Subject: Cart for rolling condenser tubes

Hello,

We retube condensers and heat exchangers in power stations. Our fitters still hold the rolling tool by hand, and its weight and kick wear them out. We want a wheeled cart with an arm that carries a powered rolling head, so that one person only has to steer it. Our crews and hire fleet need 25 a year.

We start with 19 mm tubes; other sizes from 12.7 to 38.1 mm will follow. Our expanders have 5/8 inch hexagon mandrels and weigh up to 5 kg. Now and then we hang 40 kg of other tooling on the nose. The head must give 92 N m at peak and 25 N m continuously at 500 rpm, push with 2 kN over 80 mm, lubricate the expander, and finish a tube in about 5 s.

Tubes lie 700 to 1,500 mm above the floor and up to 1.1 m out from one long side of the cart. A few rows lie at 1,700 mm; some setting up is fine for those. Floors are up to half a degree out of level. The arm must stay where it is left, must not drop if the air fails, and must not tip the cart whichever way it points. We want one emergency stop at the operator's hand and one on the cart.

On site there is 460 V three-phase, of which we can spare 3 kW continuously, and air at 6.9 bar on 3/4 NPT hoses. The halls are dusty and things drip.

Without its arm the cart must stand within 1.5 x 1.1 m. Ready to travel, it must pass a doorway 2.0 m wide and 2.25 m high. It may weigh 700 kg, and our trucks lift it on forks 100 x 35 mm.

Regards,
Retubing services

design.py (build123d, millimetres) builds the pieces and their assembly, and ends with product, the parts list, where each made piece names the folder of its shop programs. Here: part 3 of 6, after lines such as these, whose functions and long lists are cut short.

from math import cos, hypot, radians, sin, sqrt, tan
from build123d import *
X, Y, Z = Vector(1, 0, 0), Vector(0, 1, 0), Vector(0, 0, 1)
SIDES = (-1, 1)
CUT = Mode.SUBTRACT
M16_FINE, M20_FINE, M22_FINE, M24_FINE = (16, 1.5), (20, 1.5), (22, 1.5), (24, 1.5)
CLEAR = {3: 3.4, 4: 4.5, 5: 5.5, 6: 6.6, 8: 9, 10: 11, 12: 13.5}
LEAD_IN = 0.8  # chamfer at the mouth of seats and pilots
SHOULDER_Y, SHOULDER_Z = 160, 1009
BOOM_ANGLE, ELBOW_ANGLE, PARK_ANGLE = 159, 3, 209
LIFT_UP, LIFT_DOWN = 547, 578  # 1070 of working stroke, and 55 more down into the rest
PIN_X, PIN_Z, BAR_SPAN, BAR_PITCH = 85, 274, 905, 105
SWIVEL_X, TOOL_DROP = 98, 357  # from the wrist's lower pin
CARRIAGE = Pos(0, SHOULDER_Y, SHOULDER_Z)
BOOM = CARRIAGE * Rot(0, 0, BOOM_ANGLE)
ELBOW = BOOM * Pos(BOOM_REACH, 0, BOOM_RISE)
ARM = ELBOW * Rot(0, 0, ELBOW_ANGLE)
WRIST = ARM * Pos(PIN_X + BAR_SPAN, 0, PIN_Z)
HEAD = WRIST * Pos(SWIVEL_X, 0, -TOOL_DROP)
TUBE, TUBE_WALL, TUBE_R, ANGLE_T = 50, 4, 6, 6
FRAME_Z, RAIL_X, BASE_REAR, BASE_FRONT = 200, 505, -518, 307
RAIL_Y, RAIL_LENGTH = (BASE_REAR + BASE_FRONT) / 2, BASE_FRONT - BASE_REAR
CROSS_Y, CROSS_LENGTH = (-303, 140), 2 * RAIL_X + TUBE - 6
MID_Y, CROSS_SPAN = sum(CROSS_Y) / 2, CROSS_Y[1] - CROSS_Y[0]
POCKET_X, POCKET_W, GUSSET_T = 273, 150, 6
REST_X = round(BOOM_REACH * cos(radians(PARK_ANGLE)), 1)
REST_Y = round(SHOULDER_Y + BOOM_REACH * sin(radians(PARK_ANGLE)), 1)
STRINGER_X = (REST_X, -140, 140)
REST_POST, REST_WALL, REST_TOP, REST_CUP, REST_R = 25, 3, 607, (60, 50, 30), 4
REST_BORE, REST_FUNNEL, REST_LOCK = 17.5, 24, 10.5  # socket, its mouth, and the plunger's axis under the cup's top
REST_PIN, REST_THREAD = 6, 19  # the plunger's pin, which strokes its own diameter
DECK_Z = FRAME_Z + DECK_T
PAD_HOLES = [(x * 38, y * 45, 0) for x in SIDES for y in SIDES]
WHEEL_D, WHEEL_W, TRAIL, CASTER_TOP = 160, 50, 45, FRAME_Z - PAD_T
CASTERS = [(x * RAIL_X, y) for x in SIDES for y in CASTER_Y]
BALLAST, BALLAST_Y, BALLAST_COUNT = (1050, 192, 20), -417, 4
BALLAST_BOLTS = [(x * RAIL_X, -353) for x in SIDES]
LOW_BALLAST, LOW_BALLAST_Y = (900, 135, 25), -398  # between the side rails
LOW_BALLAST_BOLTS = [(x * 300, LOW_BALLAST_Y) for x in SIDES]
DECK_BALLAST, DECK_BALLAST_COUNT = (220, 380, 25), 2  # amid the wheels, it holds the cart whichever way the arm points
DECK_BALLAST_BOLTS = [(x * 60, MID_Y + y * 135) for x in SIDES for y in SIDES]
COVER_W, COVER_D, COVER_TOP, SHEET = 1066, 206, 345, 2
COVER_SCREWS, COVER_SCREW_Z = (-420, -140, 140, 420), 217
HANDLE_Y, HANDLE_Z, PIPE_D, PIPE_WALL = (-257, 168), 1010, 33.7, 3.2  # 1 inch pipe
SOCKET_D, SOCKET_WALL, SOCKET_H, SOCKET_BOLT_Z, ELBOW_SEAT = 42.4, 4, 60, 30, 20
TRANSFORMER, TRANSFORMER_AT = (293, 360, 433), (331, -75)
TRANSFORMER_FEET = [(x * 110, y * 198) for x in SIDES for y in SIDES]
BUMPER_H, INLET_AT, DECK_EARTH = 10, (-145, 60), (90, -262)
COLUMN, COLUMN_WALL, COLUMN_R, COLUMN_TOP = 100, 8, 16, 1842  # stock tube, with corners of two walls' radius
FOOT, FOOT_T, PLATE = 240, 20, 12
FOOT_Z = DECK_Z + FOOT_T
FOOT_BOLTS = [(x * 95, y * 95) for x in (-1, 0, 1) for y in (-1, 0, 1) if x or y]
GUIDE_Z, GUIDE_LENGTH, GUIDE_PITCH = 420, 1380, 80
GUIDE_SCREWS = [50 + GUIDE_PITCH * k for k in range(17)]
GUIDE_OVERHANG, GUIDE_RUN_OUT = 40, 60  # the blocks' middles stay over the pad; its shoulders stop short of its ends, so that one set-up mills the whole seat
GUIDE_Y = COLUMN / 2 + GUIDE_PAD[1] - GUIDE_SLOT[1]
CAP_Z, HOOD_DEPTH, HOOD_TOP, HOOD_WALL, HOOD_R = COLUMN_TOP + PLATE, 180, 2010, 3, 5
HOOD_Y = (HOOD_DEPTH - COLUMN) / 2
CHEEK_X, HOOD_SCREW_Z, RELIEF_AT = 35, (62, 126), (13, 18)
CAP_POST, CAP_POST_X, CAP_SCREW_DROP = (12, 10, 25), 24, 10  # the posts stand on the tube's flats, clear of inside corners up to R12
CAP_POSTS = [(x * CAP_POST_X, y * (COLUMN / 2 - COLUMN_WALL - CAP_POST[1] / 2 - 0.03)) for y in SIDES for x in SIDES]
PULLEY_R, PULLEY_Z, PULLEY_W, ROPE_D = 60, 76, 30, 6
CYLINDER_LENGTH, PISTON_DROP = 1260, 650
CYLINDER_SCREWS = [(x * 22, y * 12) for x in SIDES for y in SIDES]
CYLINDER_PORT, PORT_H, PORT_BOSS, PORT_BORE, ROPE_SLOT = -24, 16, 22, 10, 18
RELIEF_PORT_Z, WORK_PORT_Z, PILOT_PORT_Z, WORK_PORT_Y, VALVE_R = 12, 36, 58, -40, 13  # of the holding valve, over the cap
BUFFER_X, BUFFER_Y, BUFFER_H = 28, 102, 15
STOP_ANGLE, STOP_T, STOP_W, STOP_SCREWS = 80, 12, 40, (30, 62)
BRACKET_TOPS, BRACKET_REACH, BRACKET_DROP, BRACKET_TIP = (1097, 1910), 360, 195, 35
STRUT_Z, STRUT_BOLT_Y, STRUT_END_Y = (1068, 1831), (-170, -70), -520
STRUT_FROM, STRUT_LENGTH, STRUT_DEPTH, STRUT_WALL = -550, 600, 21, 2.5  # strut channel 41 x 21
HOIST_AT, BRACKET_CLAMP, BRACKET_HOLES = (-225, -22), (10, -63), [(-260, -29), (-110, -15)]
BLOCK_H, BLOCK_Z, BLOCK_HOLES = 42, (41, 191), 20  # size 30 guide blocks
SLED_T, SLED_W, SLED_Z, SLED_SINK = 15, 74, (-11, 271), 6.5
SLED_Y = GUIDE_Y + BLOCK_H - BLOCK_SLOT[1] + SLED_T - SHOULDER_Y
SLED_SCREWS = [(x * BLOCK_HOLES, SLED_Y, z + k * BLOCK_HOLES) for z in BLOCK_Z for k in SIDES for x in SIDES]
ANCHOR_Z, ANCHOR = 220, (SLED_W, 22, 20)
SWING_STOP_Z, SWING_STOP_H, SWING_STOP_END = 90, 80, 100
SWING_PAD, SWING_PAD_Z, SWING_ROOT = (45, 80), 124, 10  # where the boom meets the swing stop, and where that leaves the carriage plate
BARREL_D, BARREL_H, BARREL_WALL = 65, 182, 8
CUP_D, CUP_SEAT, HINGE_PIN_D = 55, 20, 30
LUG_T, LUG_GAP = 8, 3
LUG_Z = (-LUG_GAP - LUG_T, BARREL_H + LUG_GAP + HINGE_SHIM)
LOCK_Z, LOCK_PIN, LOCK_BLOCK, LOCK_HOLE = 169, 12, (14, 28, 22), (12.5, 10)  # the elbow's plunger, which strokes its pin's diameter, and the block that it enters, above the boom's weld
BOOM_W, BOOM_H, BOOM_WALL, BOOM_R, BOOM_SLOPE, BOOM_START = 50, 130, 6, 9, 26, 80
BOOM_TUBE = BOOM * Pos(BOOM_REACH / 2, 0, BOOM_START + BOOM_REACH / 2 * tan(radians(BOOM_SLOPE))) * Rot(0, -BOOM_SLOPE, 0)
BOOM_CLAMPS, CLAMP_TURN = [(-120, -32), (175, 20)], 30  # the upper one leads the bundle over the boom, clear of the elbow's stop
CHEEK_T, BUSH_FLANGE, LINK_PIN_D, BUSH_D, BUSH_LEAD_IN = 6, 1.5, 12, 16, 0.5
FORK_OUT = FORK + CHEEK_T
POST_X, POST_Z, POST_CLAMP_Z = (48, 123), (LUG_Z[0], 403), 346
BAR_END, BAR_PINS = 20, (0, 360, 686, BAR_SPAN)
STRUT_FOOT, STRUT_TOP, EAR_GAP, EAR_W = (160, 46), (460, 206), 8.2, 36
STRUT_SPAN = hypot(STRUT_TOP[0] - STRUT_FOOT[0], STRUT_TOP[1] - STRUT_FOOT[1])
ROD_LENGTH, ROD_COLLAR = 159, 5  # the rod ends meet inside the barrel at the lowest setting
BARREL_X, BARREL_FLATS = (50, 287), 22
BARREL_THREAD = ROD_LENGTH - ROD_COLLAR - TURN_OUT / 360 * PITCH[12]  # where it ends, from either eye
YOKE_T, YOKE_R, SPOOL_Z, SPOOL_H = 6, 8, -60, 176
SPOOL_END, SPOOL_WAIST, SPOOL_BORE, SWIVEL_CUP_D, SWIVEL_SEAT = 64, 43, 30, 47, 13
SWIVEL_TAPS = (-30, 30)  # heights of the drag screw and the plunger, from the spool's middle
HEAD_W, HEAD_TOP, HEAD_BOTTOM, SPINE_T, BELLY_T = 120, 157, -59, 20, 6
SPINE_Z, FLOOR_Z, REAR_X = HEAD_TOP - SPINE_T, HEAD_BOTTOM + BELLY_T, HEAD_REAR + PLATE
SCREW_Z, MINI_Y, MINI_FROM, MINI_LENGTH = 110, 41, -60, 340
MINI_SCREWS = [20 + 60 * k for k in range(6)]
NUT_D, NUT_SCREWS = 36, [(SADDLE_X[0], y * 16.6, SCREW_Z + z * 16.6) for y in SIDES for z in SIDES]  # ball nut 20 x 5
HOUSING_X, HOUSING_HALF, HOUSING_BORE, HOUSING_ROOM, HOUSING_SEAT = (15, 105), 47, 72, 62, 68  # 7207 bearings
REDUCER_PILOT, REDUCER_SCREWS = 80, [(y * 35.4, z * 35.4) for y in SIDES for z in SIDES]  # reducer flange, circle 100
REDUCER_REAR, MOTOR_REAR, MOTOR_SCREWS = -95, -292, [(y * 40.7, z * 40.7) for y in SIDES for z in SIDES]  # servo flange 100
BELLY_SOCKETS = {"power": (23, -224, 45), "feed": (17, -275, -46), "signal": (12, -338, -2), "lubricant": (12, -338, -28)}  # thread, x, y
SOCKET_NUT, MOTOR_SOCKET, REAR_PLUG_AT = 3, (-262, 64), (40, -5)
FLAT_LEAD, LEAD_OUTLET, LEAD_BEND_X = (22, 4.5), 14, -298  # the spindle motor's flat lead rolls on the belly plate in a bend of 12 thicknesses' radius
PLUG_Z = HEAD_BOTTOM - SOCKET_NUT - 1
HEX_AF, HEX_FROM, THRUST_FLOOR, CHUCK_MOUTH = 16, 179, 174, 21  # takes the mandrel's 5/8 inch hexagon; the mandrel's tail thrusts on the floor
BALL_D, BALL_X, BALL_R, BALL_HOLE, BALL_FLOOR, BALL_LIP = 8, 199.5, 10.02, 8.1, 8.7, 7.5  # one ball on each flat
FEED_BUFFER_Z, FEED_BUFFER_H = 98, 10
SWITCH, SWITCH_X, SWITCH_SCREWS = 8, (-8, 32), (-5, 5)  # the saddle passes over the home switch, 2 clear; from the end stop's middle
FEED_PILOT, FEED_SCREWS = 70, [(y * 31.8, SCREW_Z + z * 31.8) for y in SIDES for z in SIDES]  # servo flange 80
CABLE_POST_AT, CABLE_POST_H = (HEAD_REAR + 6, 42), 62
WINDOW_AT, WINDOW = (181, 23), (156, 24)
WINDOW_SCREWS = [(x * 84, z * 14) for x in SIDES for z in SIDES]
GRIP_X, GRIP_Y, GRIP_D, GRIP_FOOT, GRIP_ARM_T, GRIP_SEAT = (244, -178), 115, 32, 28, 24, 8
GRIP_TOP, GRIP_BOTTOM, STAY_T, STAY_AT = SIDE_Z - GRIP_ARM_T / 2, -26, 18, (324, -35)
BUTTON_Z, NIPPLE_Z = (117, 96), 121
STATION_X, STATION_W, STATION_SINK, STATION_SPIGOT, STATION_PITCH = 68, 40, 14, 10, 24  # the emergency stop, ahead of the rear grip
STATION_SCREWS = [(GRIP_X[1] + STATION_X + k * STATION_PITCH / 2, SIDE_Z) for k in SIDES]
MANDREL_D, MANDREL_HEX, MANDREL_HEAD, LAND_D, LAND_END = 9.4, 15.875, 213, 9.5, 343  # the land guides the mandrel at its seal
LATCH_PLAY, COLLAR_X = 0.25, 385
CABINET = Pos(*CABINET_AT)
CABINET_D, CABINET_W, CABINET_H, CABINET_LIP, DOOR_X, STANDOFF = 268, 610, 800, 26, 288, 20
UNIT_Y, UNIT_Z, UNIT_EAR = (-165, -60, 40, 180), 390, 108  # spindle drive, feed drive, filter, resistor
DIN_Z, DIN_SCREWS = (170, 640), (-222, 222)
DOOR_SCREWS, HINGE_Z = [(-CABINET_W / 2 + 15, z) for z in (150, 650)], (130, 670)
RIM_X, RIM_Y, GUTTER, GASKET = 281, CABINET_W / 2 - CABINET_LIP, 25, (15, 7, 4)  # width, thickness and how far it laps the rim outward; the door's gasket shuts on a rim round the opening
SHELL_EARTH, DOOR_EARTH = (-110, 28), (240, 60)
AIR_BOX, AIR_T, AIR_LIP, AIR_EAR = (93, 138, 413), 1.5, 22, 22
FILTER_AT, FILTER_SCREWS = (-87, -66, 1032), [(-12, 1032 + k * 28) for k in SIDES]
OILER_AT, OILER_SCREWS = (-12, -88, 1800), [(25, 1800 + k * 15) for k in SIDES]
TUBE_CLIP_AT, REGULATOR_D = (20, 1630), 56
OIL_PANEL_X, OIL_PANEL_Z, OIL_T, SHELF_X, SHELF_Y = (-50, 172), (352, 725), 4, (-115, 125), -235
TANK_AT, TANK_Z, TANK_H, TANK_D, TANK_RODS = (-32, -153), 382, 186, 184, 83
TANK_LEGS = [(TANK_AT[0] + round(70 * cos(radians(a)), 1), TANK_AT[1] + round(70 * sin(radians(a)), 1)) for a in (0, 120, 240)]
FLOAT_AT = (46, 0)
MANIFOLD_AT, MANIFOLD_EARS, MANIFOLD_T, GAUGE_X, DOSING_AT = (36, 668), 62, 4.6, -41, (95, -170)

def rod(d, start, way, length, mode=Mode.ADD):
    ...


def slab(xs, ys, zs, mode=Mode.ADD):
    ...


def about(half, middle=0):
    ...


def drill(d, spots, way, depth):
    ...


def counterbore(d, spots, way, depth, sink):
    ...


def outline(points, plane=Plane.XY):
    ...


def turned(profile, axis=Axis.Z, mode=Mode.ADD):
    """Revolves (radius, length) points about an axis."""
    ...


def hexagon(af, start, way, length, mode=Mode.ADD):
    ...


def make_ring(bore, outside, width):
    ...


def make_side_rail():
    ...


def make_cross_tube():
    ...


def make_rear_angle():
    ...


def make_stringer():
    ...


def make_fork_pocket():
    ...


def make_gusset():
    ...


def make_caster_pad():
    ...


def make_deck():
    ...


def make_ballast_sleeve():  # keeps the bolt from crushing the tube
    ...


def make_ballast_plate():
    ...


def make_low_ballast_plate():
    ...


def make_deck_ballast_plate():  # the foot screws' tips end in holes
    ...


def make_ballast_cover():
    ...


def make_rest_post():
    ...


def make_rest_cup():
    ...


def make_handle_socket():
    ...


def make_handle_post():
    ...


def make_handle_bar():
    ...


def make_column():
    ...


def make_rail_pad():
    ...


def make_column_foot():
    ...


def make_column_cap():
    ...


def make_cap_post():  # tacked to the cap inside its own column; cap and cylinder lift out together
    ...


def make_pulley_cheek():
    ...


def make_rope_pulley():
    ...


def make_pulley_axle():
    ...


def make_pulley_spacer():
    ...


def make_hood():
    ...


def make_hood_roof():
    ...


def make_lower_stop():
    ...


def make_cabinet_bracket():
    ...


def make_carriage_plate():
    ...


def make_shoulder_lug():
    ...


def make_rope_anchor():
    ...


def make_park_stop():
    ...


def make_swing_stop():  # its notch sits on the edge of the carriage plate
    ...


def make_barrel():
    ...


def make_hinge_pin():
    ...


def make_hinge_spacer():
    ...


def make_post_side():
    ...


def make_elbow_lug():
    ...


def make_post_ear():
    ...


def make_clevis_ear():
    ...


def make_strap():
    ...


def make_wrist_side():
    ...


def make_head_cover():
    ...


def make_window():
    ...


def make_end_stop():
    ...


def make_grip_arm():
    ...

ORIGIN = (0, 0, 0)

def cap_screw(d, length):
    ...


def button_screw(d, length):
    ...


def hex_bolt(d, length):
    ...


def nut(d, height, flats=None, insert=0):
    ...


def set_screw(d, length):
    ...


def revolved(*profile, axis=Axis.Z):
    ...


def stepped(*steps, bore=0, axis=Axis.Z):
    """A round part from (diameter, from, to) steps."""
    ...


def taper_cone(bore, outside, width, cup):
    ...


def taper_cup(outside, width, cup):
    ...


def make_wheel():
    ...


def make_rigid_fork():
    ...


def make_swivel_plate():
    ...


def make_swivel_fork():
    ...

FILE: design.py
def make_tube_plug():
    with BuildPart() as plug:
        with BuildSketch():
            RectangleRounded(TUBE, TUBE, TUBE_R)
        extrude(amount=3)
        with BuildSketch():
            RectangleRounded(TUBE - 2 * TUBE_WALL, TUBE - 2 * TUBE_WALL, 3)
            Rectangle(36, 36, mode=CUT)
        extrude(amount=-14)
    return plug.part


def make_handle_elbow():
    with BuildPart() as elbow:
        Sphere(23)
        for way in (Y, -Z):
            rod(46, ORIGIN, way, 46)
        for way in (Y, -Z):
            hexagon(14, way * 34 + X * 20, X, 9)  # boss with its set screw
            drill(PIPE_D, [way * ELBOW_SEAT], way, 30)
    return elbow.part


def make_transformer():
    w, d, h = TRANSFORMER
    with BuildPart() as case:
        slab(about(w / 2 - 2), about(d / 2 - 2), (0, h))
        slab(about(w / 2), about(d / 2), (h - 18, h))  # lid
        slab(about(w / 2 - 20), about(d / 2 + 32), (0, 4))
        drill(CLEAR[10], [(x, y, 0) for x, y in TRANSFORMER_FEET], Z, 4)
        for side in SIDES:
            slab(about(17, -6), (side * (d / 2 - 2), side * (d / 2 + 2)), (h - 114, h - 32))  # lifting ear
            slab(about(17, -6), (side * (d / 2 - 2), side * (d / 2 + 34)), (h - 36, h - 32))
            hexagon(10, (-6, side * (d / 2 - 2), 140), Y * side, 5)
        rod(30, (2 - w / 2, -85, 70), -X, 50)  # conduit elbow
        rod(28, (-33 - w / 2, -85, 70), Z, 35)
        rod(60, (0, d / 2 - 2, 250), Y, 45)  # 460 V inlet
    return case.part


def guide_section(w, h, gap, plane):
    """A profile rail standing on v = 0, with its waist; gap grows it into the block's slot."""
    half = [(w / 2 + gap, 0), (w / 2 + gap, 0.3 * h + gap), (0.36 * w + gap, 0.42 * h), (0.36 * w + gap, 0.6 * h), (w / 2 + gap, 0.72 * h - gap), (w / 2 + gap, h + gap)]
    return outline(half + [(-u, v) for u, v in reversed(half)], plane)


def make_guide_rail():
    with BuildPart() as rail:
        extrude(guide_section(28, 26, 0, Plane.XY), GUIDE_LENGTH)
        counterbore(8, [(0, 26, z) for z in GUIDE_SCREWS], -Y, 26, 9)
    return rail.part


BLOCK_LENGTH, WIPER_T, WIPER_SCREWS = 74, 12, [(x * 22, 24) for x in SIDES]
BLOCK_TAPS = [(x * BLOCK_HOLES, BLOCK_H, z * BLOCK_HOLES) for x in SIDES for z in SIDES]


def make_guide_block():
    with BuildPart() as block:
        slab(about(30), (6, BLOCK_H), about(BLOCK_LENGTH / 2))
        extrude(guide_section(28, 26, 0.03, Plane.XY), BLOCK_LENGTH, both=True, mode=CUT)
        drill(8, BLOCK_TAPS, -Y, 10)
        for side in SIDES:
            drill(4, [(x, y, side * BLOCK_LENGTH / 2) for x, y in WIPER_SCREWS], Z * -side, 11)
    return block.part


def make_wiper():
    with BuildPart() as wiper:
        slab(about(29), (6, BLOCK_H - 1), (0, WIPER_T))
        extrude(guide_section(28, 26, 0.1, Plane.XY), WIPER_T, mode=CUT)
        counterbore(4, [(x, y, WIPER_T) for x, y in WIPER_SCREWS], -Z, WIPER_T, 4.5)
    return wiper.part


def make_balance_cylinder():
    with BuildPart() as cylinder:
        turned([(3.2, 14), (8, 14), (8, 0), (35, 0), (35, -CYLINDER_LENGTH), (5, -CYLINDER_LENGTH), (5, 30 - CYLINDER_LENGTH), (31.5, 30 - CYLINDER_LENGTH), (31.5, -30), (3.2, -30)])
        rod(PORT_BOSS, (0, CYLINDER_PORT, 0), Z, PORT_H)
        drill(M16_FINE[0], [(0, CYLINDER_PORT, PORT_H)], -Z, 12)
        drill(PORT_BORE, [(0, CYLINDER_PORT, PORT_H)], -Z, 46)
        drill(6, [(x, y, 0) for x, y in CYLINDER_SCREWS], -Z, 15)
    return cylinder.part


def make_holding_valve():
    base = PORT_H - PLATE
    with BuildPart() as valve:
        turned([(0, -10), (M16_FINE[0] / 2, -10), (M16_FINE[0] / 2, 0), (VALVE_R, 0), (VALVE_R, 62), (0, 62)])
        rod(PORT_BOSS, (0, 0, WORK_PORT_Z - base), -Y, CYLINDER_PORT - WORK_PORT_Y)
        drill(M16_FINE[0], [(0, WORK_PORT_Y - CYLINDER_PORT, WORK_PORT_Z - base)], Y, 10)
        drill(PORT_BORE, [(0, 0, -10)], Z, WORK_PORT_Z - base + 15)
    return valve.part


def plunger_body(d, thread, flats, top, pin):
    """An indexing plunger's body, with its hexagon seated on z = 0."""
    with BuildPart() as body:
        rod(d, (0, 0, -thread), Z, thread + top)
        hexagon(flats, ORIGIN, Z, pin)
        drill(pin + 0.06, [(0, 0, -thread)], Z, 3 * pin)
        drill(0.6 * pin + 0.2, [(0, 0, -thread)], Z, thread + top)
    return body.part


def plunger_pin(thread, top, pin):
    """Its pin and knob, drawn back in the rest position."""
    r, tip, shoulder, knob = pin / 2, 1 - thread, 3 * pin - thread, top + pin
    return revolved((0, tip), (r - LEAD_IN, tip), (r, tip + LEAD_IN), (r, shoulder), (0.6 * r, shoulder), (0.6 * r, knob), (9, knob), (9, knob + 8), (12, knob + 11), (12, knob + 18), (10, knob + 20), (0, knob + 20))


def make_hoist_ring():
    with BuildPart() as ring:
        turned([(0, -12), (6, -12), (6, 0), (17, 0), (17, 20), (0, 20)])
        hexagon(18, (0, 0, 20), Z, 8)
        with Locations((30, 0, 11)):
            Torus(24, 6)
    return ring.part


def make_strut_channel():
    with BuildPart() as channel:
        slab((0, STRUT_DEPTH), (0, STRUT_LENGTH), about(20.5))
        slab((STRUT_WALL, STRUT_DEPTH - STRUT_WALL), (0, STRUT_LENGTH), about(18), CUT)
        slab((STRUT_WALL, STRUT_DEPTH), (0, STRUT_LENGTH), about(11), CUT)
        drill(13, [(0, y, 0) for y in range(STRUT_END_Y - STRUT_FROM, STRUT_LENGTH, 50)], X, STRUT_WALL)
    return channel.part


def loop_clamp(bore, screw):
    r = bore / 2 + 2
    with BuildPart() as clamp:
        rod(2 * r, (0, -8, r), Y, 16)
        slab((0, screw + 8), about(8), (0, 3))
        drill(bore, [(0, -8, r)], Y, 16)
        drill(CLEAR[6], [(screw, 0, 0)], Z, 3)
    return clamp.part


def make_rod_end():
    with BuildPart() as end:
        rod(32, (0, -6, 0), Y, 12)
        rod(18, (0, -8, 0), Y, 16)
        rod(11.99, (12, 0, 0), X, ROD_LENGTH - 12)
        rod(15, (ROD_LENGTH, 0, 0), -X, ROD_COLLAR)
        drill(LINK_PIN_D, [(0, -8, 0)], Y, 16)
    return end.part


def make_turnbuckle_barrel():
    start, end = BARREL_X
    with BuildPart() as barrel:
        rod(19, (start, 0, 0), X, 226)
        rod(25, (start + 3, 0, 0), X, 190)
        hexagon(BARREL_FLATS, (start + 193, 0, 0), X, 30)  # for the spanner
        hexagon(18, (end, 0, 0), -X, 11)  # lock nut
        drill(12, [(start, 0, 0)], X, end - start)
        drill(15.5, [(BARREL_THREAD, 0, 0)], X, STRUT_SPAN - 2 * BARREL_THREAD)
    return barrel.part


# Bought units of the head
MINI_PLANE = Plane(origin=ORIGIN, x_dir=-Y, z_dir=X)


def make_feed_rail():
    with BuildPart() as rail:
        extrude(guide_section(15, 15, 0, MINI_PLANE), MINI_LENGTH)
        counterbore(4, [(x, 0, -15) for x in MINI_SCREWS], Z, 15, 5)
    return rail.part


def make_feed_block():
    with BuildPart() as block:
        slab(about(30.5), about(17), (-28, -4.3))
        extrude(guide_section(15, 15, 0.03, MINI_PLANE), 40, both=True, mode=CUT)
        drill(4, [(x * 13, y * 13, -28) for x in SIDES for y in SIDES], Z, 6)
    return block.part


def make_ball_nut():
    with BuildPart() as piece:
        turned([(10.03, -10), (29, -10), (29, 0), (17.98, 0), (17.98, 41), (10.03, 41)], Axis.X)
        for side in SIDES:
            slab((-10, 0), about(30), (side * 22, side * 30), CUT)
        drill(CLEAR[6], [(0, y, z - SCREW_Z) for x, y, z in NUT_SCREWS], -X, 10)
    return piece.part


def servo_case(frame, length, face, pilot, shaft, rotor, screws, bolt):
    """A servo's housing behind x = 0, with its corners relieved for the flange screws."""
    slab((-length, 0), about(frame / 2), about(frame / 2))
    rod(pilot - 0.02, ORIGIN, X, 3)
    for y in SIDES:
        for z in SIDES:
            slab((-length, -face), (y * 0.3 * frame, y * frame), (z * 0.3 * frame, z * frame), CUT)
    drill(CLEAR[bolt], [(0, y, z) for y, z in screws], -X, face)
    drill(rotor[0] + 1, [(-24, 0, 0)], -X, rotor[1] + 2)
    drill(shaft + 0.06, [(3, 0, 0)], -X, rotor[1] + 45)


def servo_rotor(shaft, out, rotor):
    return stepped((shaft, -41.97 - rotor[1], -25 - rotor[1]), (rotor[0], -25 - rotor[1], -25), (shaft, -25, out), axis=Axis.X)


FEED_ROTOR, SPINDLE_ROTOR, FEED_MOTOR_LENGTH, FEED_SOCKET = (44, 55), (58, 115), 118, (10, -20)


def make_feed_motor():
    with BuildPart() as motor:
        servo_case(80, FEED_MOTOR_LENGTH, 10, FEED_PILOT, 19, FEED_ROTOR, [(y, z - SCREW_Z) for y, z in FEED_SCREWS], 5)
        rod(17, (-FEED_MOTOR_LENGTH, *FEED_SOCKET), -X, 12)
    return motor.part


def make_spindle_motor():
    with BuildPart() as motor:
        servo_case(100, REDUCER_REAR - MOTOR_REAR, 12, 95, 22, SPINDLE_ROTOR, MOTOR_SCREWS, 8)
        x, z = MOTOR_SOCKET[0] - REDUCER_REAR, MOTOR_SOCKET[1]
        slab(about(13, x), about(13), (50, z + 13))  # angled socket, turned to the left
        rod(23, (x, 13, z), Y, 12)
    return motor.part


def make_motor_plug():
    width, t = FLAT_LEAD
    y = BELLY_SOCKETS["power"][2]
    with BuildPart() as plug:
        rod(27, (0, 13.5, 0), Y, y + width / 2 - 12.5)
        slab((-2 * LEAD_OUTLET, 0), about(width / 2 + 1, y), about(t))  # clamp of the flat lead
        drill(23, [(0, 13, 0)], Y, 12)
    return plug.part


def panel_socket(d, body, height, bore=0):
    return stepped((d, PLUG_Z - FLOOR_Z - 12, 0), (body, 0, height), bore=bore)


def angled_socket(d, body, width, height):  # its back shell leads the cable out to the rear
    with BuildPart() as socket:
        add(panel_socket(d, body, 17))
        slab((-LEAD_OUTLET, 0), about(width / 2), (0, height))
    return socket.part


def make_power_plug():
    with BuildPart() as plug:
        turned([(11.5, 0), (15, 0), (15, -22), (12.5, -22), (12.5, -72), (0, -72), (0, -12), (11.5, -12)])
        with Locations((0, 0, -72)):
            Sphere(13)
        rod(24, (0, 0, -72), -X, 34)
        rod(20, (-34, 0, -72), -X, 22)
    return plug.part


BOOT_FROM, BOOT_R, BOOT_BEND = 22, 28, 75


def make_grip_plug():
    with BuildPart() as plug:
        turned([(6, 0), (8, 0), (8, 12), (7, 12), (7, BOOT_FROM), (0, BOOT_FROM), (0, 9), (6, 9)])
        with BuildSketch(Plane.XY.offset(BOOT_FROM)):
            Circle(5.5)
        revolve(axis=Axis((-BOOT_R, 0, BOOT_FROM), -Y), revolution_arc=BOOT_BEND)  # bend guard
    return plug.part


def make_home_switch():
    with BuildPart() as switch:
        slab(SWITCH_X, about(SWITCH / 2), (-SWITCH, 0))
        drill(CLEAR[3], [(x, 0, 0) for x in SWITCH_SCREWS], -Z, SWITCH)
    return switch.part


def make_reducer():
    front = HOUSING_X[0]
    with BuildPart() as case:
        slab((front - 15, front), about(46), about(46))
        slab((REDUCER_REAR, REDUCER_REAR + 18), about(50), about(50))
        rod(88, (REDUCER_REAR, 0, 0), X, front - REDUCER_REAR)
        rod(REDUCER_PILOT - 0.02, (front, 0, 0), X, 3)
        drill(95, [(REDUCER_REAR, 0, 0)], X, 4)
        drill(62, [(REDUCER_REAR, 0, 0)], X, 80)
        drill(35.06, [(REDUCER_REAR, 0, 0)], X, 120)
        drill(6, [(front, y, z) for y, z in REDUCER_SCREWS], -X, 15)
        drill(8, [(REDUCER_REAR, y, z) for y, z in MOTOR_SCREWS], X, 18)
    return case.part


def make_reducer_output():
    with BuildPart() as shaft:
        turned([(0, -29), (30, -29), (30, -15.03), (17.5, -15.03), (17.5, 19), (9.99, 19), (9.99, 53), (0, 53)], Axis.X)
        slab((27, 50), about(2.99), (8, 12.5))  # key 6 x 6
    return shaft.part


def make_mandrel():
    tail, r = THRUST_FLOOR, MANDREL_D / 2
    with BuildPart() as mandrel:
        hexagon(MANDREL_HEX, (tail, 0, 0), X, 526 - tail)
        turned([(0, tail), (6, tail), (6.5, tail + 0.5), (6.5, tail + 6), (9, tail + 10.5), (9, MANDREL_HEAD - 1), (8, MANDREL_HEAD), (r, MANDREL_HEAD),
                (r, 420), (3.6, 512), (4.5, 512), (4.5, 523), (2.5, 526), (0, 526)], Axis.X, Mode.INTERSECT)
        with BuildSketch():
            with Locations((BALL_X + 0.25, BALL_R + 0.14)):
                SlotOverall(BALL_D + 0.82, BALL_D + 0.32)  # groove for the chuck's balls, which only pull
        revolve(axis=Axis.X, mode=CUT)
    return mandrel.part


def make_expander_collar():
    return revolved((8, COLLAR_X), (17, COLLAR_X), (18, COLLAR_X + 1), (18, 408), (13, 412), (10, 412), (10, 404), (12, 404), (12, 398), (4.75, 398), (4.75, COLLAR_X + 10), (8, COLLAR_X + 10), axis=Axis.X)


def make_expander_cage():
    with BuildPart() as cage:
        turned([(0, 398.03), (11.97, 398.03), (11.97, 403.97), (9.97, 403.97), (9.97, 412.03), (13, 412.03), (13, 431), (8, 433), (8, 507), (6.5, 509), (0, 509)], Axis.X)
        for angle in (0, 120, 240):
            rod(5, (462, 6.2 * cos(radians(angle)), 6.2 * sin(radians(angle))), X, 38)  # rolls
        drill(9.5, [(COLLAR_X, 0, 0)], X, 130)
    return cage.part


def make_stop_station():
    with BuildPart() as station:
        turned([(0, 8), (STATION_SPIGOT / 2, 8), (STATION_SPIGOT / 2, 14), (9, 14), (9, 48), (0, 48)], Axis.X)
        with BuildSketch(Plane.XY.offset(-27)):
            with Locations((STATION_X, 0)):
                RectangleRounded(STATION_W, STATION_W, 2)
        extrude(amount=63)
        rod(8, (STATION_X, 0, -27), -Z, 6)
        counterbore(6, [(x - GRIP_X[1], STATION_W / 2, z - NIPPLE_Z) for x, z in STATION_SCREWS], -Y, STATION_W, STATION_SINK)
    return station.part


# Bought units of the cabinet and the air side
def make_hinge_half(way):
    with BuildPart() as half:
        rod(12, ORIGIN, Z * way, 35)
        slab((way * 2, way * 14), (-7, -3), (0, way * 35))
        rod(6 + 0.05 * way, ORIGIN, Z, 20 + way, CUT if way > 0 else Mode.ADD)
    return half.part


def make_door_gasket():
    width, t, lap = GASKET
    y, z = RIM_Y + lap, CABINET_H / 2 - GUTTER + lap
    with BuildPart() as gasket:
        with BuildSketch(Plane.YZ.offset(-SHEET)):
            with Locations((0, CABINET_H / 2)):
                Rectangle(2 * y, 2 * z)
                Rectangle(2 * (y - width), 2 * (z - width), mode=CUT)
        extrude(amount=-t)
    return gasket.part


def make_din_rail():
    with BuildPart() as rail:
        extrude(outline([(0, -13.5), (6.5, -13.5), (6.5, -17.5), (7.5, -17.5), (7.5, -12.5), (1, -12.5), (1, 12.5), (7.5, 12.5), (7.5, 17.5), (6.5, 17.5), (6.5, 13.5), (0, 13.5)], Plane.XZ), 232, both=True)
        drill(CLEAR[5], [(0, y, 0) for y in DIN_SCREWS], X, 1)
    return rail.part


def rail_unit(width, height, depth, poles):
    with BuildPart() as unit:
        slab((4, depth - 22), about(width / 2), about(height / 2))
        slab((depth - 22, depth), about(width / 2), about(height / 4))
        slab((4, 6.5), about(width), about(16.8), CUT)
        slab((6.5, 7.5), about(width), about(17.5), CUT)
        drill(5, [(depth - 22, (k + 0.5 - poles / 2) * width / poles, side * 0.38 * height) for k in range(poles) for side in SIDES], -X, 4)  # terminals
    return unit.part


def panel_unit(width, depth, fins):
    with BuildPart() as unit:
        slab((0, depth), about(width / 2), about(UNIT_EAR - 10))
        slab((0, 3), about(width / 2), about(UNIT_EAR + 10))
        drill(CLEAR[5], [(0, 0, side * UNIT_EAR) for side in SIDES], X, 3)
        for k in range(fins):
            slab((8, depth / 3), about(2, (k + 0.5 - fins / 2) * width / fins), about(UNIT_EAR), CUT)
    return unit.part


def clip_in(face, body, depth, louvres=0):
    """A bezel on z = 0 with its body behind the panel, and two barbs that catch behind the sheet."""
    with BuildPart() as unit:
        with BuildSketch():
            RectangleRounded(*face, 6)
        extrude(amount=10)
        slab(about(body[0] / 2), about(body[1] / 2), (-depth, 0))
        for side in SIDES:
            extrude(outline([(side * body[0] / 2, -SHEET), (side * (body[0] / 2 + 0.9), -SHEET), (side * body[0] / 2, -SHEET - 6)], Plane.XZ), 15, both=True)
        for k in range(louvres):
            slab(about(face[0] / 2 - 14), about(2.6, (k - louvres / 2) * 11.5), (3, 10), CUT)
        if louvres:
            slab(about(body[0] / 2 - 4), about(body[1] / 2 - 4), (-depth, 4), CUT)
        else:
            slab(about(body[0] / 2 - 10), about(body[1] / 2 - 10), (9, 10), CUT)
    return unit.part


def make_gland(d, bore):
    with BuildPart() as gland:
        turned([(bore / 2, -8), (d / 2, -8), (d / 2, 0), (d / 2 + 2, 0), (d / 2 + 2, 19), (bore / 2 + 1.5, 25), (bore / 2, 25)])
        for z, h in ((0, 4), (8, 9)):
            hexagon(d + 5, (0, 0, z), Z, h)
        drill(bore, [ORIGIN], Z, 25)
    return gland.part


def make_usb_port():
    with BuildPart() as port:
        slab(about(19), about(17), (0, 5))
        turned([(0, -24), (11, -24), (11, 5), (12, 5), (12, 18), (10, 20), (0, 20)])
    return port.part


def make_main_switch():
    with BuildPart() as switch:
        slab(about(32), about(32), (0, 6))
        turned([(0, -55), (11, -55), (11, 6), (24, 6), (24, 16), (0, 16)])
        slab(about(6), about(28), (16, 34))
    return switch.part


def make_filter_regulator():
    wall = -COLUMN / 2 - FILTER_AT[0]
    with BuildPart() as unit:
        turned([(0, -161), (6, -161), (6, -148), (20, -144), (24, -134), (24, -42), (29, -42), (29, -30), (20, -30), (20, 44), (13, 52), (13, 72), (16, 74), (16, 118), (13, 122), (0, 122)])
        slab(about(22), about(27), about(22))
        slab((20, wall), (10, 27), about(18))
        slab((wall - 4, wall), (24, 66), about(38))
        drill(CLEAR[6], [(wall, y - FILTER_AT[1], z - FILTER_AT[2]) for y, z in FILTER_SCREWS], -X, 4)
        drill(12, [(0, 27, 0)], -Y, 10)
        for angle in (150, 225, 300):
            rod(12, (26 * cos(radians(angle)), 26 * sin(radians(angle)), -128), Z, 76, CUT)  # sight slots in the bowl guard
    return unit.part


def make_oiler():
    wall = -COLUMN / 2 - OILER_AT[1]
    with BuildPart() as unit:
        turned([(0, -108), (20, -108), (24, -102), (24, -30), (27, -30), (27, 34), (10, 34), (10, 70), (6, 80), (0, 80)])
        slab(about(28), about(28), (-22, 30))
        slab((0, 26), (26, wall), about(20))
        slab((0, 48), (wall - 4, wall), about(24))
        drill(CLEAR[6], [(x - OILER_AT[0], wall, z - OILER_AT[2]) for x, z in OILER_SCREWS], -Y, 4)
        drill(12, [(-28, 0, 0)], X, 10)
        rod(14, (-16, 12, 30), Z, 26)  # filler
        rod(7, (-17, -17, -92), Z, 46, CUT)  # sight slot in the bowl guard
    return unit.part


def make_brass_elbow():
    with BuildPart() as elbow:
        turned([(0, -8), (6, -8), (6, 0), (9, 0), (9, 48), (0, 48)])
        hexagon(21, ORIGIN, Z, 14)
        rod(19, (-10, 0, 37), X, 32)
    return elbow.part


def make_check_valve():
    with BuildPart() as valve:
        turned([(0, 8), (8, 8), (8, 0), (9, 0), (9, -88), (0, -88)])
        hexagon(22, (0, 0, -8), -Z, 36)
        rod(16, (-14, 0, -75), X, 14)
        rod(13, (0, 0, -75), Y, 18)
        drill(10, [(-14, 0, -75)], X, 9)
    return valve.part


def make_knob(wing=0):
    with BuildPart() as knob:
        turned([(3, 0), (9, 0), (12, 4), (12, 16), (9, 20), (0, 20), (0, 10), (3, 10)])
        if wing:
            slab(about(3.5), (-14, wing), (11, 24))
    return knob.part


def make_gauge():
    return revolved((0, -8), (5, -8), (5, 0), (7, 0), (7, 5), (23, 5), (25, 8), (25, 26), (21, 26), (21, 23), (3, 23), (2, 25), (0, 25))


def make_manifold():
    with BuildPart() as manifold:
        slab(about(56), (-40, 0), about(20))
        slab(about(MANIFOLD_EARS + 10), (-MANIFOLD_T, 0), about(14))
        drill(CLEAR[6], [(side * MANIFOLD_EARS, 0, 0) for side in SIDES], -Y, MANIFOLD_T)
        for side in SIDES:
            rod(32, (side * 30, -40, 0), -Y, 34)
        slab(about(8, GAUGE_X), (-34, -18), (20, 68))
        drill(10, [(GAUGE_X, -34, 58)], Y, 9)
    return manifold.part


TANK_ROD_SPOTS = [(TANK_RODS * cos(radians(a)), TANK_RODS * sin(radians(a)), 0) for a in range(45, 405, 60)]
TANK_BORE, TANK_PORTS = 140, [(-30, 18, 24), (-12, -6, 24)]

TANK_LEG_SPOTS, TANK_LEG_H = [(x - TANK_AT[0], y - TANK_AT[1], 0) for x, y in TANK_LEGS], TANK_Z - OIL_PANEL_Z[0] - OIL_T


def tank_cap(lid):
    with BuildPart() as cap:
        rod(TANK_D, ORIGIN, Z, 16)
        drill(CLEAR[8] if lid else 8, TANK_ROD_SPOTS, Z, 16)
        rod(TANK_BORE, (0, 0, 0 if lid else 16), -Z if lid else Z, 4)  # spigot in the tube
        if lid:
            rod(136, (0, 0, 16), Z, 8)
            rod(46, (30, -18, 24), Z, 16)  # filler cap
            drill(12, TANK_PORTS, -Z, 10)
        else:
            drill(25, [(*FLOAT_AT, 0)], Z, 20)
            drill(6, TANK_LEG_SPOTS, Z, 12)
    return cap.part


def make_tank_leg():
    with BuildPart() as leg:
        rod(18, ORIGIN, Z, TANK_LEG_H)
        rod(6, (0, 0, TANK_LEG_H), Z, 10)
        drill(6, [ORIGIN], Z, 20)
    return leg.part


def make_dosing_valve():
    with BuildPart() as valve:
        slab(about(16), about(22), (0, 26))
        rod(30, (0, 0, 26), Z, 34)
        drill(6, [(0, side * 12, 0) for side in SIDES], Z, 10)
    return valve.part


def make_inlet_valve():
    with BuildPart() as valve:
        turned([(0, -11), (5, -11), (5, 0), (15, 0), (15, 60), (19, 60), (19, 80), (9, 80), (9, 96), (0, 96)])
        rod(33, (0, 0, 30), -X, 40)
        drill(26.67, [(-40, 0, 30)], X, 18)  # 3/4 NPT
    return valve.part


# Placing
WORLD = Location()


def stand(spot, way, across=None):
    """The piece's +z along way."""
    return Location(Plane(origin=spot, z_dir=way, x_dir=across or (Y if abs(way.X) > 0.5 else X)))


def row(frame, spots, way, piece):
    """Copies with their +z along way: screw heads, nuts and washers stand out that way."""
    return [frame * stand(spot, way) * piece for spot in spots]


def point(frame, x, y, z):
    return (frame * Pos(x, y, z)).position


if __name__ == "__main__":
    FLIP, TURN = Rot(180, 0, 0), Rot(0, 0, 180)
    ON_RAIL, AXLE_Z = FRAME_Z + TUBE, WHEEL_D / 2
    BALLAST_TOP = ON_RAIL + BALLAST_COUNT * BALLAST[2]
    PAD_SPOTS = [(x + dx, y + dy) for x, y in CASTERS for dx, dy, _ in PAD_HOLES]
    FEET = [(TRANSFORMER_AT[0] + x, TRANSFORMER_AT[1] + y) for x, y in TRANSFORMER_FEET]
    PULLEY = stand((0, PULLEY_R, CAP_Z + PULLEY_Z), X)
    LOWER_STOP = Pos(BUFFER_X, COLUMN / 2, SHOULDER_Z + SLED_Z[0] - LIFT_DOWN - BUFFER_H)
    BLOCK_ENDS = [Pos(0, GUIDE_Y, SHOULDER_Z + z) * Rot(0, turn, 0) * Pos(0, 0, BLOCK_LENGTH / 2) for z in BLOCK_Z for turn in (180, 0)]
    HINGES = [frame * end for frame in (CARRIAGE, ELBOW) for end in (WORLD, Pos(0, 0, BARREL_H) * FLIP)]
    LINKS = [(PIN_X + x, PIN_Z + k * BAR_PITCH) for x in BAR_PINS for k in (0, 1)]
    STRUT = ARM * Location(Plane(origin=(STRUT_FOOT[0], 0, STRUT_FOOT[1]), x_dir=(STRUT_TOP[0] - STRUT_FOOT[0], 0, STRUT_TOP[1] - STRUT_FOOT[1]),
                                 z_dir=(STRUT_FOOT[1] - STRUT_TOP[1], 0, STRUT_TOP[0] - STRUT_FOOT[0])))
    SWIVEL = WRIST * Pos(SWIVEL_X, 0, 0)
    SWIVEL_ENDS = [SWIVEL * Pos(0, 0, SPOOL_Z - 2), SWIVEL * Pos(0, 0, SPOOL_Z + SPOOL_H + 2) * FLIP]
    SWIVEL_DRAG_AT = SWIVEL * stand((0, 0, SPOOL_Z + SPOOL_H / 2 + SWIVEL_TAPS[0]), X)
    SWIVEL_PLUNGER = SWIVEL * stand((SPOOL_WAIST / 2, 0, SPOOL_Z + SPOOL_H / 2 + SWIVEL_TAPS[1]), X)
    FEED, REAR_GRIP = HEAD * Pos(0, 0, SCREW_Z), HEAD * Pos(GRIP_X[1], GRIP_Y, 0)
    TANK, DOOR = Pos(*TANK_AT, TANK_Z), CABINET * Pos(DOOR_X, 0, 0)
    PANEL_FACE = -AIR_BOX[0] - SHEET
    SOCKETS = {name: HEAD * Pos(x, y, FLOOR_Z) for name, (d, x, y) in BELLY_SOCKETS.items()}
    NUTS, PLUGS = ({name: place * stand((0, 0, z - FLOOR_Z), -Z) for name, place in SOCKETS.items()} for z in (HEAD_BOTTOM, PLUG_Z))
    GRIP_PLUG, BARRELS = REAR_GRIP * Pos(0, 0, GRIP_TOP + GRIP_ARM_T + 5), (BOOM, ELBOW * TURN)
    DRAGS = [frame * stand((0, 0, BARREL_H / 2), -X) for frame in BARRELS]
    REST_PLUNGER, ELBOW_PLUNGER = stand((REST_X - REST_CUP[0] / 2, REST_Y, REST_TOP - REST_LOCK), -X), ARM * stand((POST_X[0] + LUG_T, 0, LOCK_Z), X)
    TUBE_CLIP = stand((TUBE_CLIP_AT[0] - 14, -COLUMN / 2, TUBE_CLIP_AT[1]), -Y, X)
    GLAND_FACE = CABINET * Pos(0, 0, -SHEET)
    DOOR_HINGES = [CABINET * Pos(CABINET_D + 1, CABINET_W / 2 + 7, z) for z in HINGE_Z]
    EARTHS = [stand((*DECK_EARTH, DECK_Z), Z), CABINET * stand((STANDOFF, *SHELL_EARTH), X), DOOR * stand((-STANDOFF, *DOOR_EARTH), -X)]
    RELIEF = stand((-CHEEK_X - PLATE / 2, RELIEF_AT[0], CAP_Z + RELIEF_AT[1]), -X)
    PANE_SPOTS = [(WINDOW_AT[0] + x, WINDOW_AT[1] + z) for x, z in WINDOW_SCREWS]
    CLAMPS = [stand((COLUMN / 2 + PLATE, BRACKET_CLAMP[0], BRACKET_TOPS[0] + BRACKET_CLAMP[1] - 24), X, Z),
              BOOM_TUBE * Pos(BOOM_CLAMPS[0][0], -BOOM_W / 2, BOOM_CLAMPS[0][1]) * Rot(0, BOOM_SLOPE, 0) * stand((-24, 0, 0), -Y, X),
              BOOM_TUBE * Pos(BOOM_CLAMPS[1][0], -BOOM_W / 2, BOOM_CLAMPS[1][1]) * Rot(0, -CLAMP_TURN, 0) * stand((0, 0, 24), -Y, -Z),
              ARM * stand((PIN_X, FORK_OUT, POST_CLAMP_Z - 24), Y, Z),
              HEAD * stand((CABLE_POST_AT[0], CABLE_POST_AT[1] - 24, HEAD_BOTTOM - CABLE_POST_H), -Z, Y)]

    side_rail, cross_tube, stringer, pocket, gusset, pad = make_side_rail(), make_cross_tube(), make_stringer(), make_fork_pocket(), make_gusset(), make_caster_pad()
    ballast, socket, post, cheek, spacer, bracket = make_ballast_plate(), make_handle_socket(), make_handle_post(), make_pulley_cheek(), make_pulley_spacer(), make_cabinet_bracket()
    shoulder_lug, elbow_lug, barrel, hinge_pin, hinge_spacer = make_shoulder_lug(), make_elbow_lug(), make_barrel(), make_hinge_pin(), make_hinge_spacer()
    post_side, post_ear, clevis_ear, strap, wrist_side = make_post_side(), make_post_ear(), make_clevis_ear(), make_strap(), make_wrist_side()
    end_stop, cover, window, grip_arm = make_end_stop(), make_head_cover(), make_window(), make_grip_arm()
    wheel, plug, elbow, channel, clamp, rod_end = make_wheel(), make_tube_plug(), make_handle_elbow(), make_strut_channel(), loop_clamp(26, 24), make_rod_end()
    rigid_fork, swivel_plate, swivel_fork, block, wiper = make_rigid_fork(), make_swivel_plate(), make_swivel_fork(), make_guide_block(), make_wiper()
    feed_rail, feed_block, din_rail, brass_elbow, gauge = make_feed_rail(), make_feed_block(), make_din_rail(), make_brass_elbow(), make_gauge()
    cone, cup, small_cone, small_cup = taper_cone(30, CUP_D, 17, 13), taper_cup(CUP_D, 17, 13), taper_cone(25, SWIVEL_CUP_D, 15, 11.5), taper_cup(SWIVEL_CUP_D, 15, 11.5)
    hinge_seal, hinge_washer, hinge_nut = make_ring(39.2, CUP_D, 2.5), make_ring(21, 37, 3), nut(20, 10, 30, 4)
    buffer, small_buffer = stepped((8, -8, 0), (25, 0, BUFFER_H)), stepped((6, -9, 0), (15, 0, FEED_BUFFER_H))
    gland, gland_nut, panel_nut, standoff, tank_rod = make_gland(16, 10.4), nut(16, 4, 21), nut(22, 5, 27), stepped((18, 0, 2), (12, 2, STANDOFF - SHEET), bore=6), stepped((8, -6, TANK_H + 32), (14, TANK_H + 32, TANK_H + 44))
    lock_8, lock_10, lock_12, washer_10, washer_12 = nut(8, 6.8, insert=2.4), nut(10, 8.4, insert=3), nut(12, 10.8, insert=3.6), make_ring(10.5, 20, 2), make_ring(13, 24, 2.5)
    m4x10, m6x8, m6x10, m6x12, m6x16 = button_screw(4, 10), button_screw(6, 8), button_screw(6, 10), button_screw(6, 12), button_screw(6, 16)
    m4x16, m4x20, m5x20, m6x20, m6x25, m8x25 = cap_screw(4, 16), cap_screw(4, 20), cap_screw(5, 20), cap_screw(6, 20), cap_screw(6, 25), cap_screw(8, 25)
    pin_half, socket_half, contactor = make_hinge_half(-1), make_hinge_half(1), rail_unit(45, 80, 90, 4)
    round_plug, push_button = revolved((8.5, 0), (11, 0), (11, 22), (7, 32), (0, 32), (0, 12), (8.5, 12)), stepped((12, -7, 0), (15, 0, 3), (11, 3, 6))
    small_plug, small_nut, clinch_nut = revolved((6, 0), (8, 0), (8, 14), (5, 34), (0, 34), (0, 12), (6, 12)), nut(12, SOCKET_NUT, 17), stepped((5.4, -0.9, 0), (7.9, 0, 2), bore=4)
    bush = revolved((6.01, -8), (7.5, -8), (BUSH_D / 2, -7.5), (BUSH_D / 2, 0), (11, 0), (11, BUSH_FLANGE - 0.5), (10.5, BUSH_FLANGE), (6.5, BUSH_FLANGE), (6.01, BUSH_FLANGE - 0.5))

    assembly = Compound(children=[
        *[Pos(side * RAIL_X, RAIL_Y, FRAME_Z + TUBE / 2) * side_rail for side in SIDES],  # Side rail
        *[Pos(0, y, FRAME_Z - TUBE / 2) * cross_tube for y in CROSS_Y],  # Cross tube
        Pos(0, BASE_REAR, ON_RAIL) * Rot(-90, 0, 0) * make_rear_angle(),  # Rear angle-1
        *row(WORLD, [(x, y, FRAME_Z) for x, y in BALLAST_BOLTS], Z, make_ballast_sleeve()),  # Ballast sleeve
        *[Pos(x, MID_Y, FRAME_Z - TUBE / 2) * stringer for x in STRINGER_X],  # Stringer
        *[Pos(side * POCKET_X, MID_Y, FRAME_Z - 1.5 * TUBE) * pocket for side in SIDES],  # Fork pocket
        *[Pos(side * POCKET_X + k * POCKET_W / 2, y, FRAME_Z - TUBE) * Rot(0, 0, 90 - 90 * k) * gusset for side in SIDES for k in SIDES for y in (CROSS_Y[0] - 12, CROSS_Y[1] + 12)],  # Gusset
        *[Pos(x, y, CASTER_TOP) * pad for x, y in CASTERS],  # Caster pad
        Pos(0, 0, FRAME_Z) * make_deck(),  # Deck-1
        Pos(REST_X, REST_Y, FRAME_Z) * make_rest_post(),  # Rest post-1
        Pos(REST_X, REST_Y, REST_TOP) * make_rest_cup(),  # Rest cup-1
        REST_PLUNGER * plunger_body(12, REST_THREAD, 17, 8, REST_PIN),  # Rest plunger-1
        REST_PLUNGER * plunger_pin(REST_THREAD, 8, REST_PIN),  # Rest plunger pin-1
        *[Pos(RAIL_X, y, ON_RAIL) * socket for y in HANDLE_Y],  # Handle socket
        *row(WORLD, [(side * RAIL_X, BASE_FRONT, FRAME_Z + TUBE / 2) for side in SIDES], Y, plug),  # Tube plug
        *[stand((side * CROSS_LENGTH / 2, y, FRAME_Z - TUBE / 2), X * side) * plug for side in SIDES for y in CROSS_Y],  # Tube plug
        *[Pos(x, y, CASTER_TOP) * rigid_fork for x, y in CASTERS[:2]],  # Rigid caster fork
        *row(WORLD, [(x, y, AXLE_Z) for x, y in CASTERS[:2]], Y, wheel),  # Rigid caster wheel
        *[Pos(x, y, CASTER_TOP) * swivel_plate for x, y in CASTERS[2:]],  # Swivel caster plate
        *[Pos(x, y, CASTER_TOP) * swivel_fork for x, y in CASTERS[2:]],  # Swivel caster fork
        *row(WORLD, [(x, y + TRAIL, AXLE_Z) for x, y in CASTERS[2:]], X, wheel),  # Swivel caster wheel
        *row(WORLD, [(x, y, FRAME_Z) for x, y in PAD_SPOTS], Z, hex_bolt(8, 25)),  # Caster bolt
        *row(WORLD, [(x, y, CASTER_TOP - 5) for x, y in PAD_SPOTS], -Z, lock_8),  # Caster nut
        *[Pos(0, BALLAST_Y, ON_RAIL + k * BALLAST[2]) * ballast for k in range(BALLAST_COUNT)],  # Ballast plate
        Pos(0, LOW_BALLAST_Y, ON_RAIL - LOW_BALLAST[2]) * make_low_ballast_plate(),  # Low ballast plate-1
        *row(WORLD, [(x, y, BALLAST_TOP) for x, y in BALLAST_BOLTS + LOW_BALLAST_BOLTS], Z, hex_bolt(12, 150)),  # Ballast bolt
        *row(WORLD, [(x, y, FRAME_Z) for x, y in BALLAST_BOLTS] + [(x, y, ON_RAIL - LOW_BALLAST[2]) for x, y in LOW_BALLAST_BOLTS], -Z, lock_12),  # Ballast nut
        *row(WORLD, [(0, MID_Y, FRAME_Z - k * DECK_BALLAST[2]) for k in range(1, DECK_BALLAST_COUNT + 1)], Z, make_deck_ballast_plate()),  # Deck ballast plate
        *row(WORLD, [(x, y, FRAME_Z - DECK_BALLAST_COUNT * DECK_BALLAST[2]) for x, y in DECK_BALLAST_BOLTS], -Z, hex_bolt(12, 60)),  # Deck ballast bolt, thread lock
        Pos(0, BASE_REAR, COVER_TOP) * make_ballast_cover(),  # Ballast cover-1
        *row(WORLD, [(x, BASE_REAR - SHEET, COVER_SCREW_Z) for x in COVER_SCREWS], -Y, m6x10),  # Ballast cover screw
        *[Pos(RAIL_X, y, ON_RAIL) * post for y in HANDLE_Y],  # Handle post
        *row(WORLD, [(RAIL_X, y + SOCKET_D / 2, ON_RAIL + SOCKET_BOLT_Z) for y in HANDLE_Y], Y, hex_bolt(8, 55)),  # Handle bolt
        *row(WORLD, [(RAIL_X, y - SOCKET_D / 2, ON_RAIL + SOCKET_BOLT_Z) for y in HANDLE_Y], -Y, lock_8),  # Handle nut
        stand((RAIL_X, HANDLE_Y[0] + ELBOW_SEAT, HANDLE_Z), Y) * make_handle_bar(),  # Handle bar-1
        *[Pos(RAIL_X, y, HANDLE_Z) * turn * elbow for y, turn in zip(HANDLE_Y, (WORLD, TURN))],  # Handle elbow
        *row(WORLD, [(x, y, DECK_Z) for x, y in FEET], Z, make_ring(10.5, 30, BUMPER_H)),  # Transformer bumper
        Pos(*TRANSFORMER_AT, DECK_Z + BUMPER_H) * make_transformer(),  # Transformer-1
        *row(WORLD, [(x, y, DECK_Z + BUMPER_H + 4) for x, y in FEET], Z, hex_bolt(10, 25)),  # Transformer bolt, thread lock
        Pos(*INLET_AT, DECK_Z) * make_inlet_valve(),  # Air inlet valve-1

        Pos(0, 0, DECK_Z) * make_column_foot(),  # Column foot-1
        Pos(0, 0, FOOT_Z) * make_column(),  # Column-1
        Pos(0, COLUMN / 2, GUIDE_Z + GUIDE_OVERHANG) * make_rail_pad(),  # Rail pad-1
        Pos(0, 0, COLUMN_TOP) * make_column_cap(),  # Column cap-1
        *row(WORLD, [(x, y, COLUMN_TOP) for x, y in CAP_POSTS], Z, make_cap_post()),  # Cap post
        *[stand((x, COLUMN / 2 * y / abs(y), COLUMN_TOP - CAP_SCREW_DROP), Y * y) * m6x16 for x, y in CAP_POSTS],  # Column cap screw
        *[Pos(side * CHEEK_X, 0, CAP_Z) * cheek for side in SIDES],  # Pulley cheek
        *[Pos(COLUMN / 2, 0, z) * bracket for z in BRACKET_TOPS],  # Cabinet bracket
        *row(WORLD, [(x, y, FOOT_Z) for x, y in FOOT_BOLTS], Z, washer_12),  # Foot washer
        *row(WORLD, [(x, y, FOOT_Z + 2.5) for x, y in FOOT_BOLTS], Z, cap_screw(12, 35)),  # Foot screw
        Pos(0, 0, COLUMN_TOP) * make_balance_cylinder(),  # Balance cylinder-1
        Pos(0, 0, COLUMN_TOP - PISTON_DROP) * stepped((62.94, -20, 20)),  # Balance piston-1
        *row(WORLD, [(x, y, CAP_Z) for x, y in CYLINDER_SCREWS], Z, m6x25),  # Cylinder screw
        Pos(0, CYLINDER_PORT, COLUMN_TOP + PORT_H) * make_holding_valve(),  # Holding valve-1
        stand((0, WORK_PORT_Y, CAP_Z + WORK_PORT_Z), -Y) * stepped((M16_FINE[0], -8, 0), (21, 0, 34), bore=7.5),  # Hose burst valve-1
        Pos(0, GUIDE_Y, GUIDE_Z) * make_guide_rail(),  # Guide rail-1
        *row(WORLD, [(0, GUIDE_Y + 17, GUIDE_Z + z) for z in GUIDE_SCREWS], Y, cap_screw(8, 30)),  # Guide rail screw
        *[Pos(0, GUIDE_Y, SHOULDER_Z + z) * block for z in BLOCK_Z],  # Guide block
        *[end * wiper for end in BLOCK_ENDS],  # Guide block wiper
        *[end * Pos(x, y, WIPER_T - 4.5) * m4x16 for end in BLOCK_ENDS for x, y in WIPER_SCREWS],  # Wiper screw
        LOWER_STOP * Rot(-90, 0, 0) * make_lower_stop(),  # Lower stop-1
        *row(LOWER_STOP, [(0, STOP_T, -z) for z in STOP_SCREWS], Y, cap_screw(8, 20)),  # Lower stop screw
        LOWER_STOP * Pos(0, BUFFER_Y - COLUMN / 2, 0) * buffer,  # Carriage buffer-1
        *row(WORLD, [(side * BUFFER_X, BUFFER_Y, COLUMN_TOP) for side in SIDES], -Z, buffer),  # Carriage buffer
        PULLEY * make_rope_pulley(),  # Rope pulley-1
        *[PULLEY * Pos(0, 0, z) * make_ring(20, 27, 12) for z in (-15, 3)],  # Pulley bearing inner
        *[PULLEY * Pos(0, 0, z) * make_ring(27.6, 42, 12) for z in (-15, 3)],  # Pulley bearing outer
        *[PULLEY * turn * Pos(0, 0, PULLEY_W / 2) * spacer for turn in (FLIP, WORLD)],  # Pulley spacer
        PULLEY * make_pulley_axle(),  # Pulley axle-1
        *row(WORLD, [(side * CHEEK_X, PULLEY_R + 9.99 + 16, CAP_Z + PULLEY_Z) for side in SIDES], Y, set_screw(6, 16)),  # Axle set screw
        Pos(0, HOOD_Y, CAP_Z) * make_hood(),  # Hood-1
        Pos(0, HOOD_Y, HOOD_TOP - HOOD_WALL) * make_hood_roof(),  # Hood roof-1
        *row(WORLD, [(side * CHEEK_X, -COLUMN / 2, CAP_Z + z) for side in SIDES for z in HOOD_SCREW_Z], -Y, m6x12),  # Hood screw
        stand((0, -COLUMN / 2, CAP_Z + PILOT_PORT_Z), -Y) * stepped((13.6, -HOOD_WALL - 2, -HOOD_WALL), (12, -HOOD_WALL, 0), (15, 0, 2), bore=6.4),  # Hood grommet-1
        RELIEF * stepped((10, -6, 0), (13, 0, 10), (20, 10, 17), (13, 17, 33), (7, 33, 43)),  # Relief valve-1
        RELIEF * stand((0, 0, -PLATE), -Z) * stepped((10, -5.5, 0), (12, 0, 12)),  # Relief elbow-1
        stand((COLUMN / 2, HOIST_AT[0], BRACKET_TOPS[1] + HOIST_AT[1]), -X, Y) * make_hoist_ring(),  # Hoist ring-1

        CARRIAGE * make_carriage_plate(),  # Carriage plate-1
        *[CARRIAGE * Pos(0, 0, z) * Rot(0, 0, -90) * shoulder_lug for z in LUG_Z],  # Shoulder lug
        CARRIAGE * Pos(0, SLED_Y, ANCHOR_Z) * make_rope_anchor(),  # Rope anchor-1
        CARRIAGE * Pos(0, 0, SWING_STOP_Z) * Rot(0, 0, PARK_ANGLE) * make_park_stop(),  # Park stop-1
        CARRIAGE * Pos(0, 0, SWING_PAD_Z) * make_swing_stop(),  # Swing stop-1
        *row(CARRIAGE, [(x, y - SLED_SINK, z) for x, y, z in SLED_SCREWS], Y, cap_screw(8, 16)),  # Carriage screw
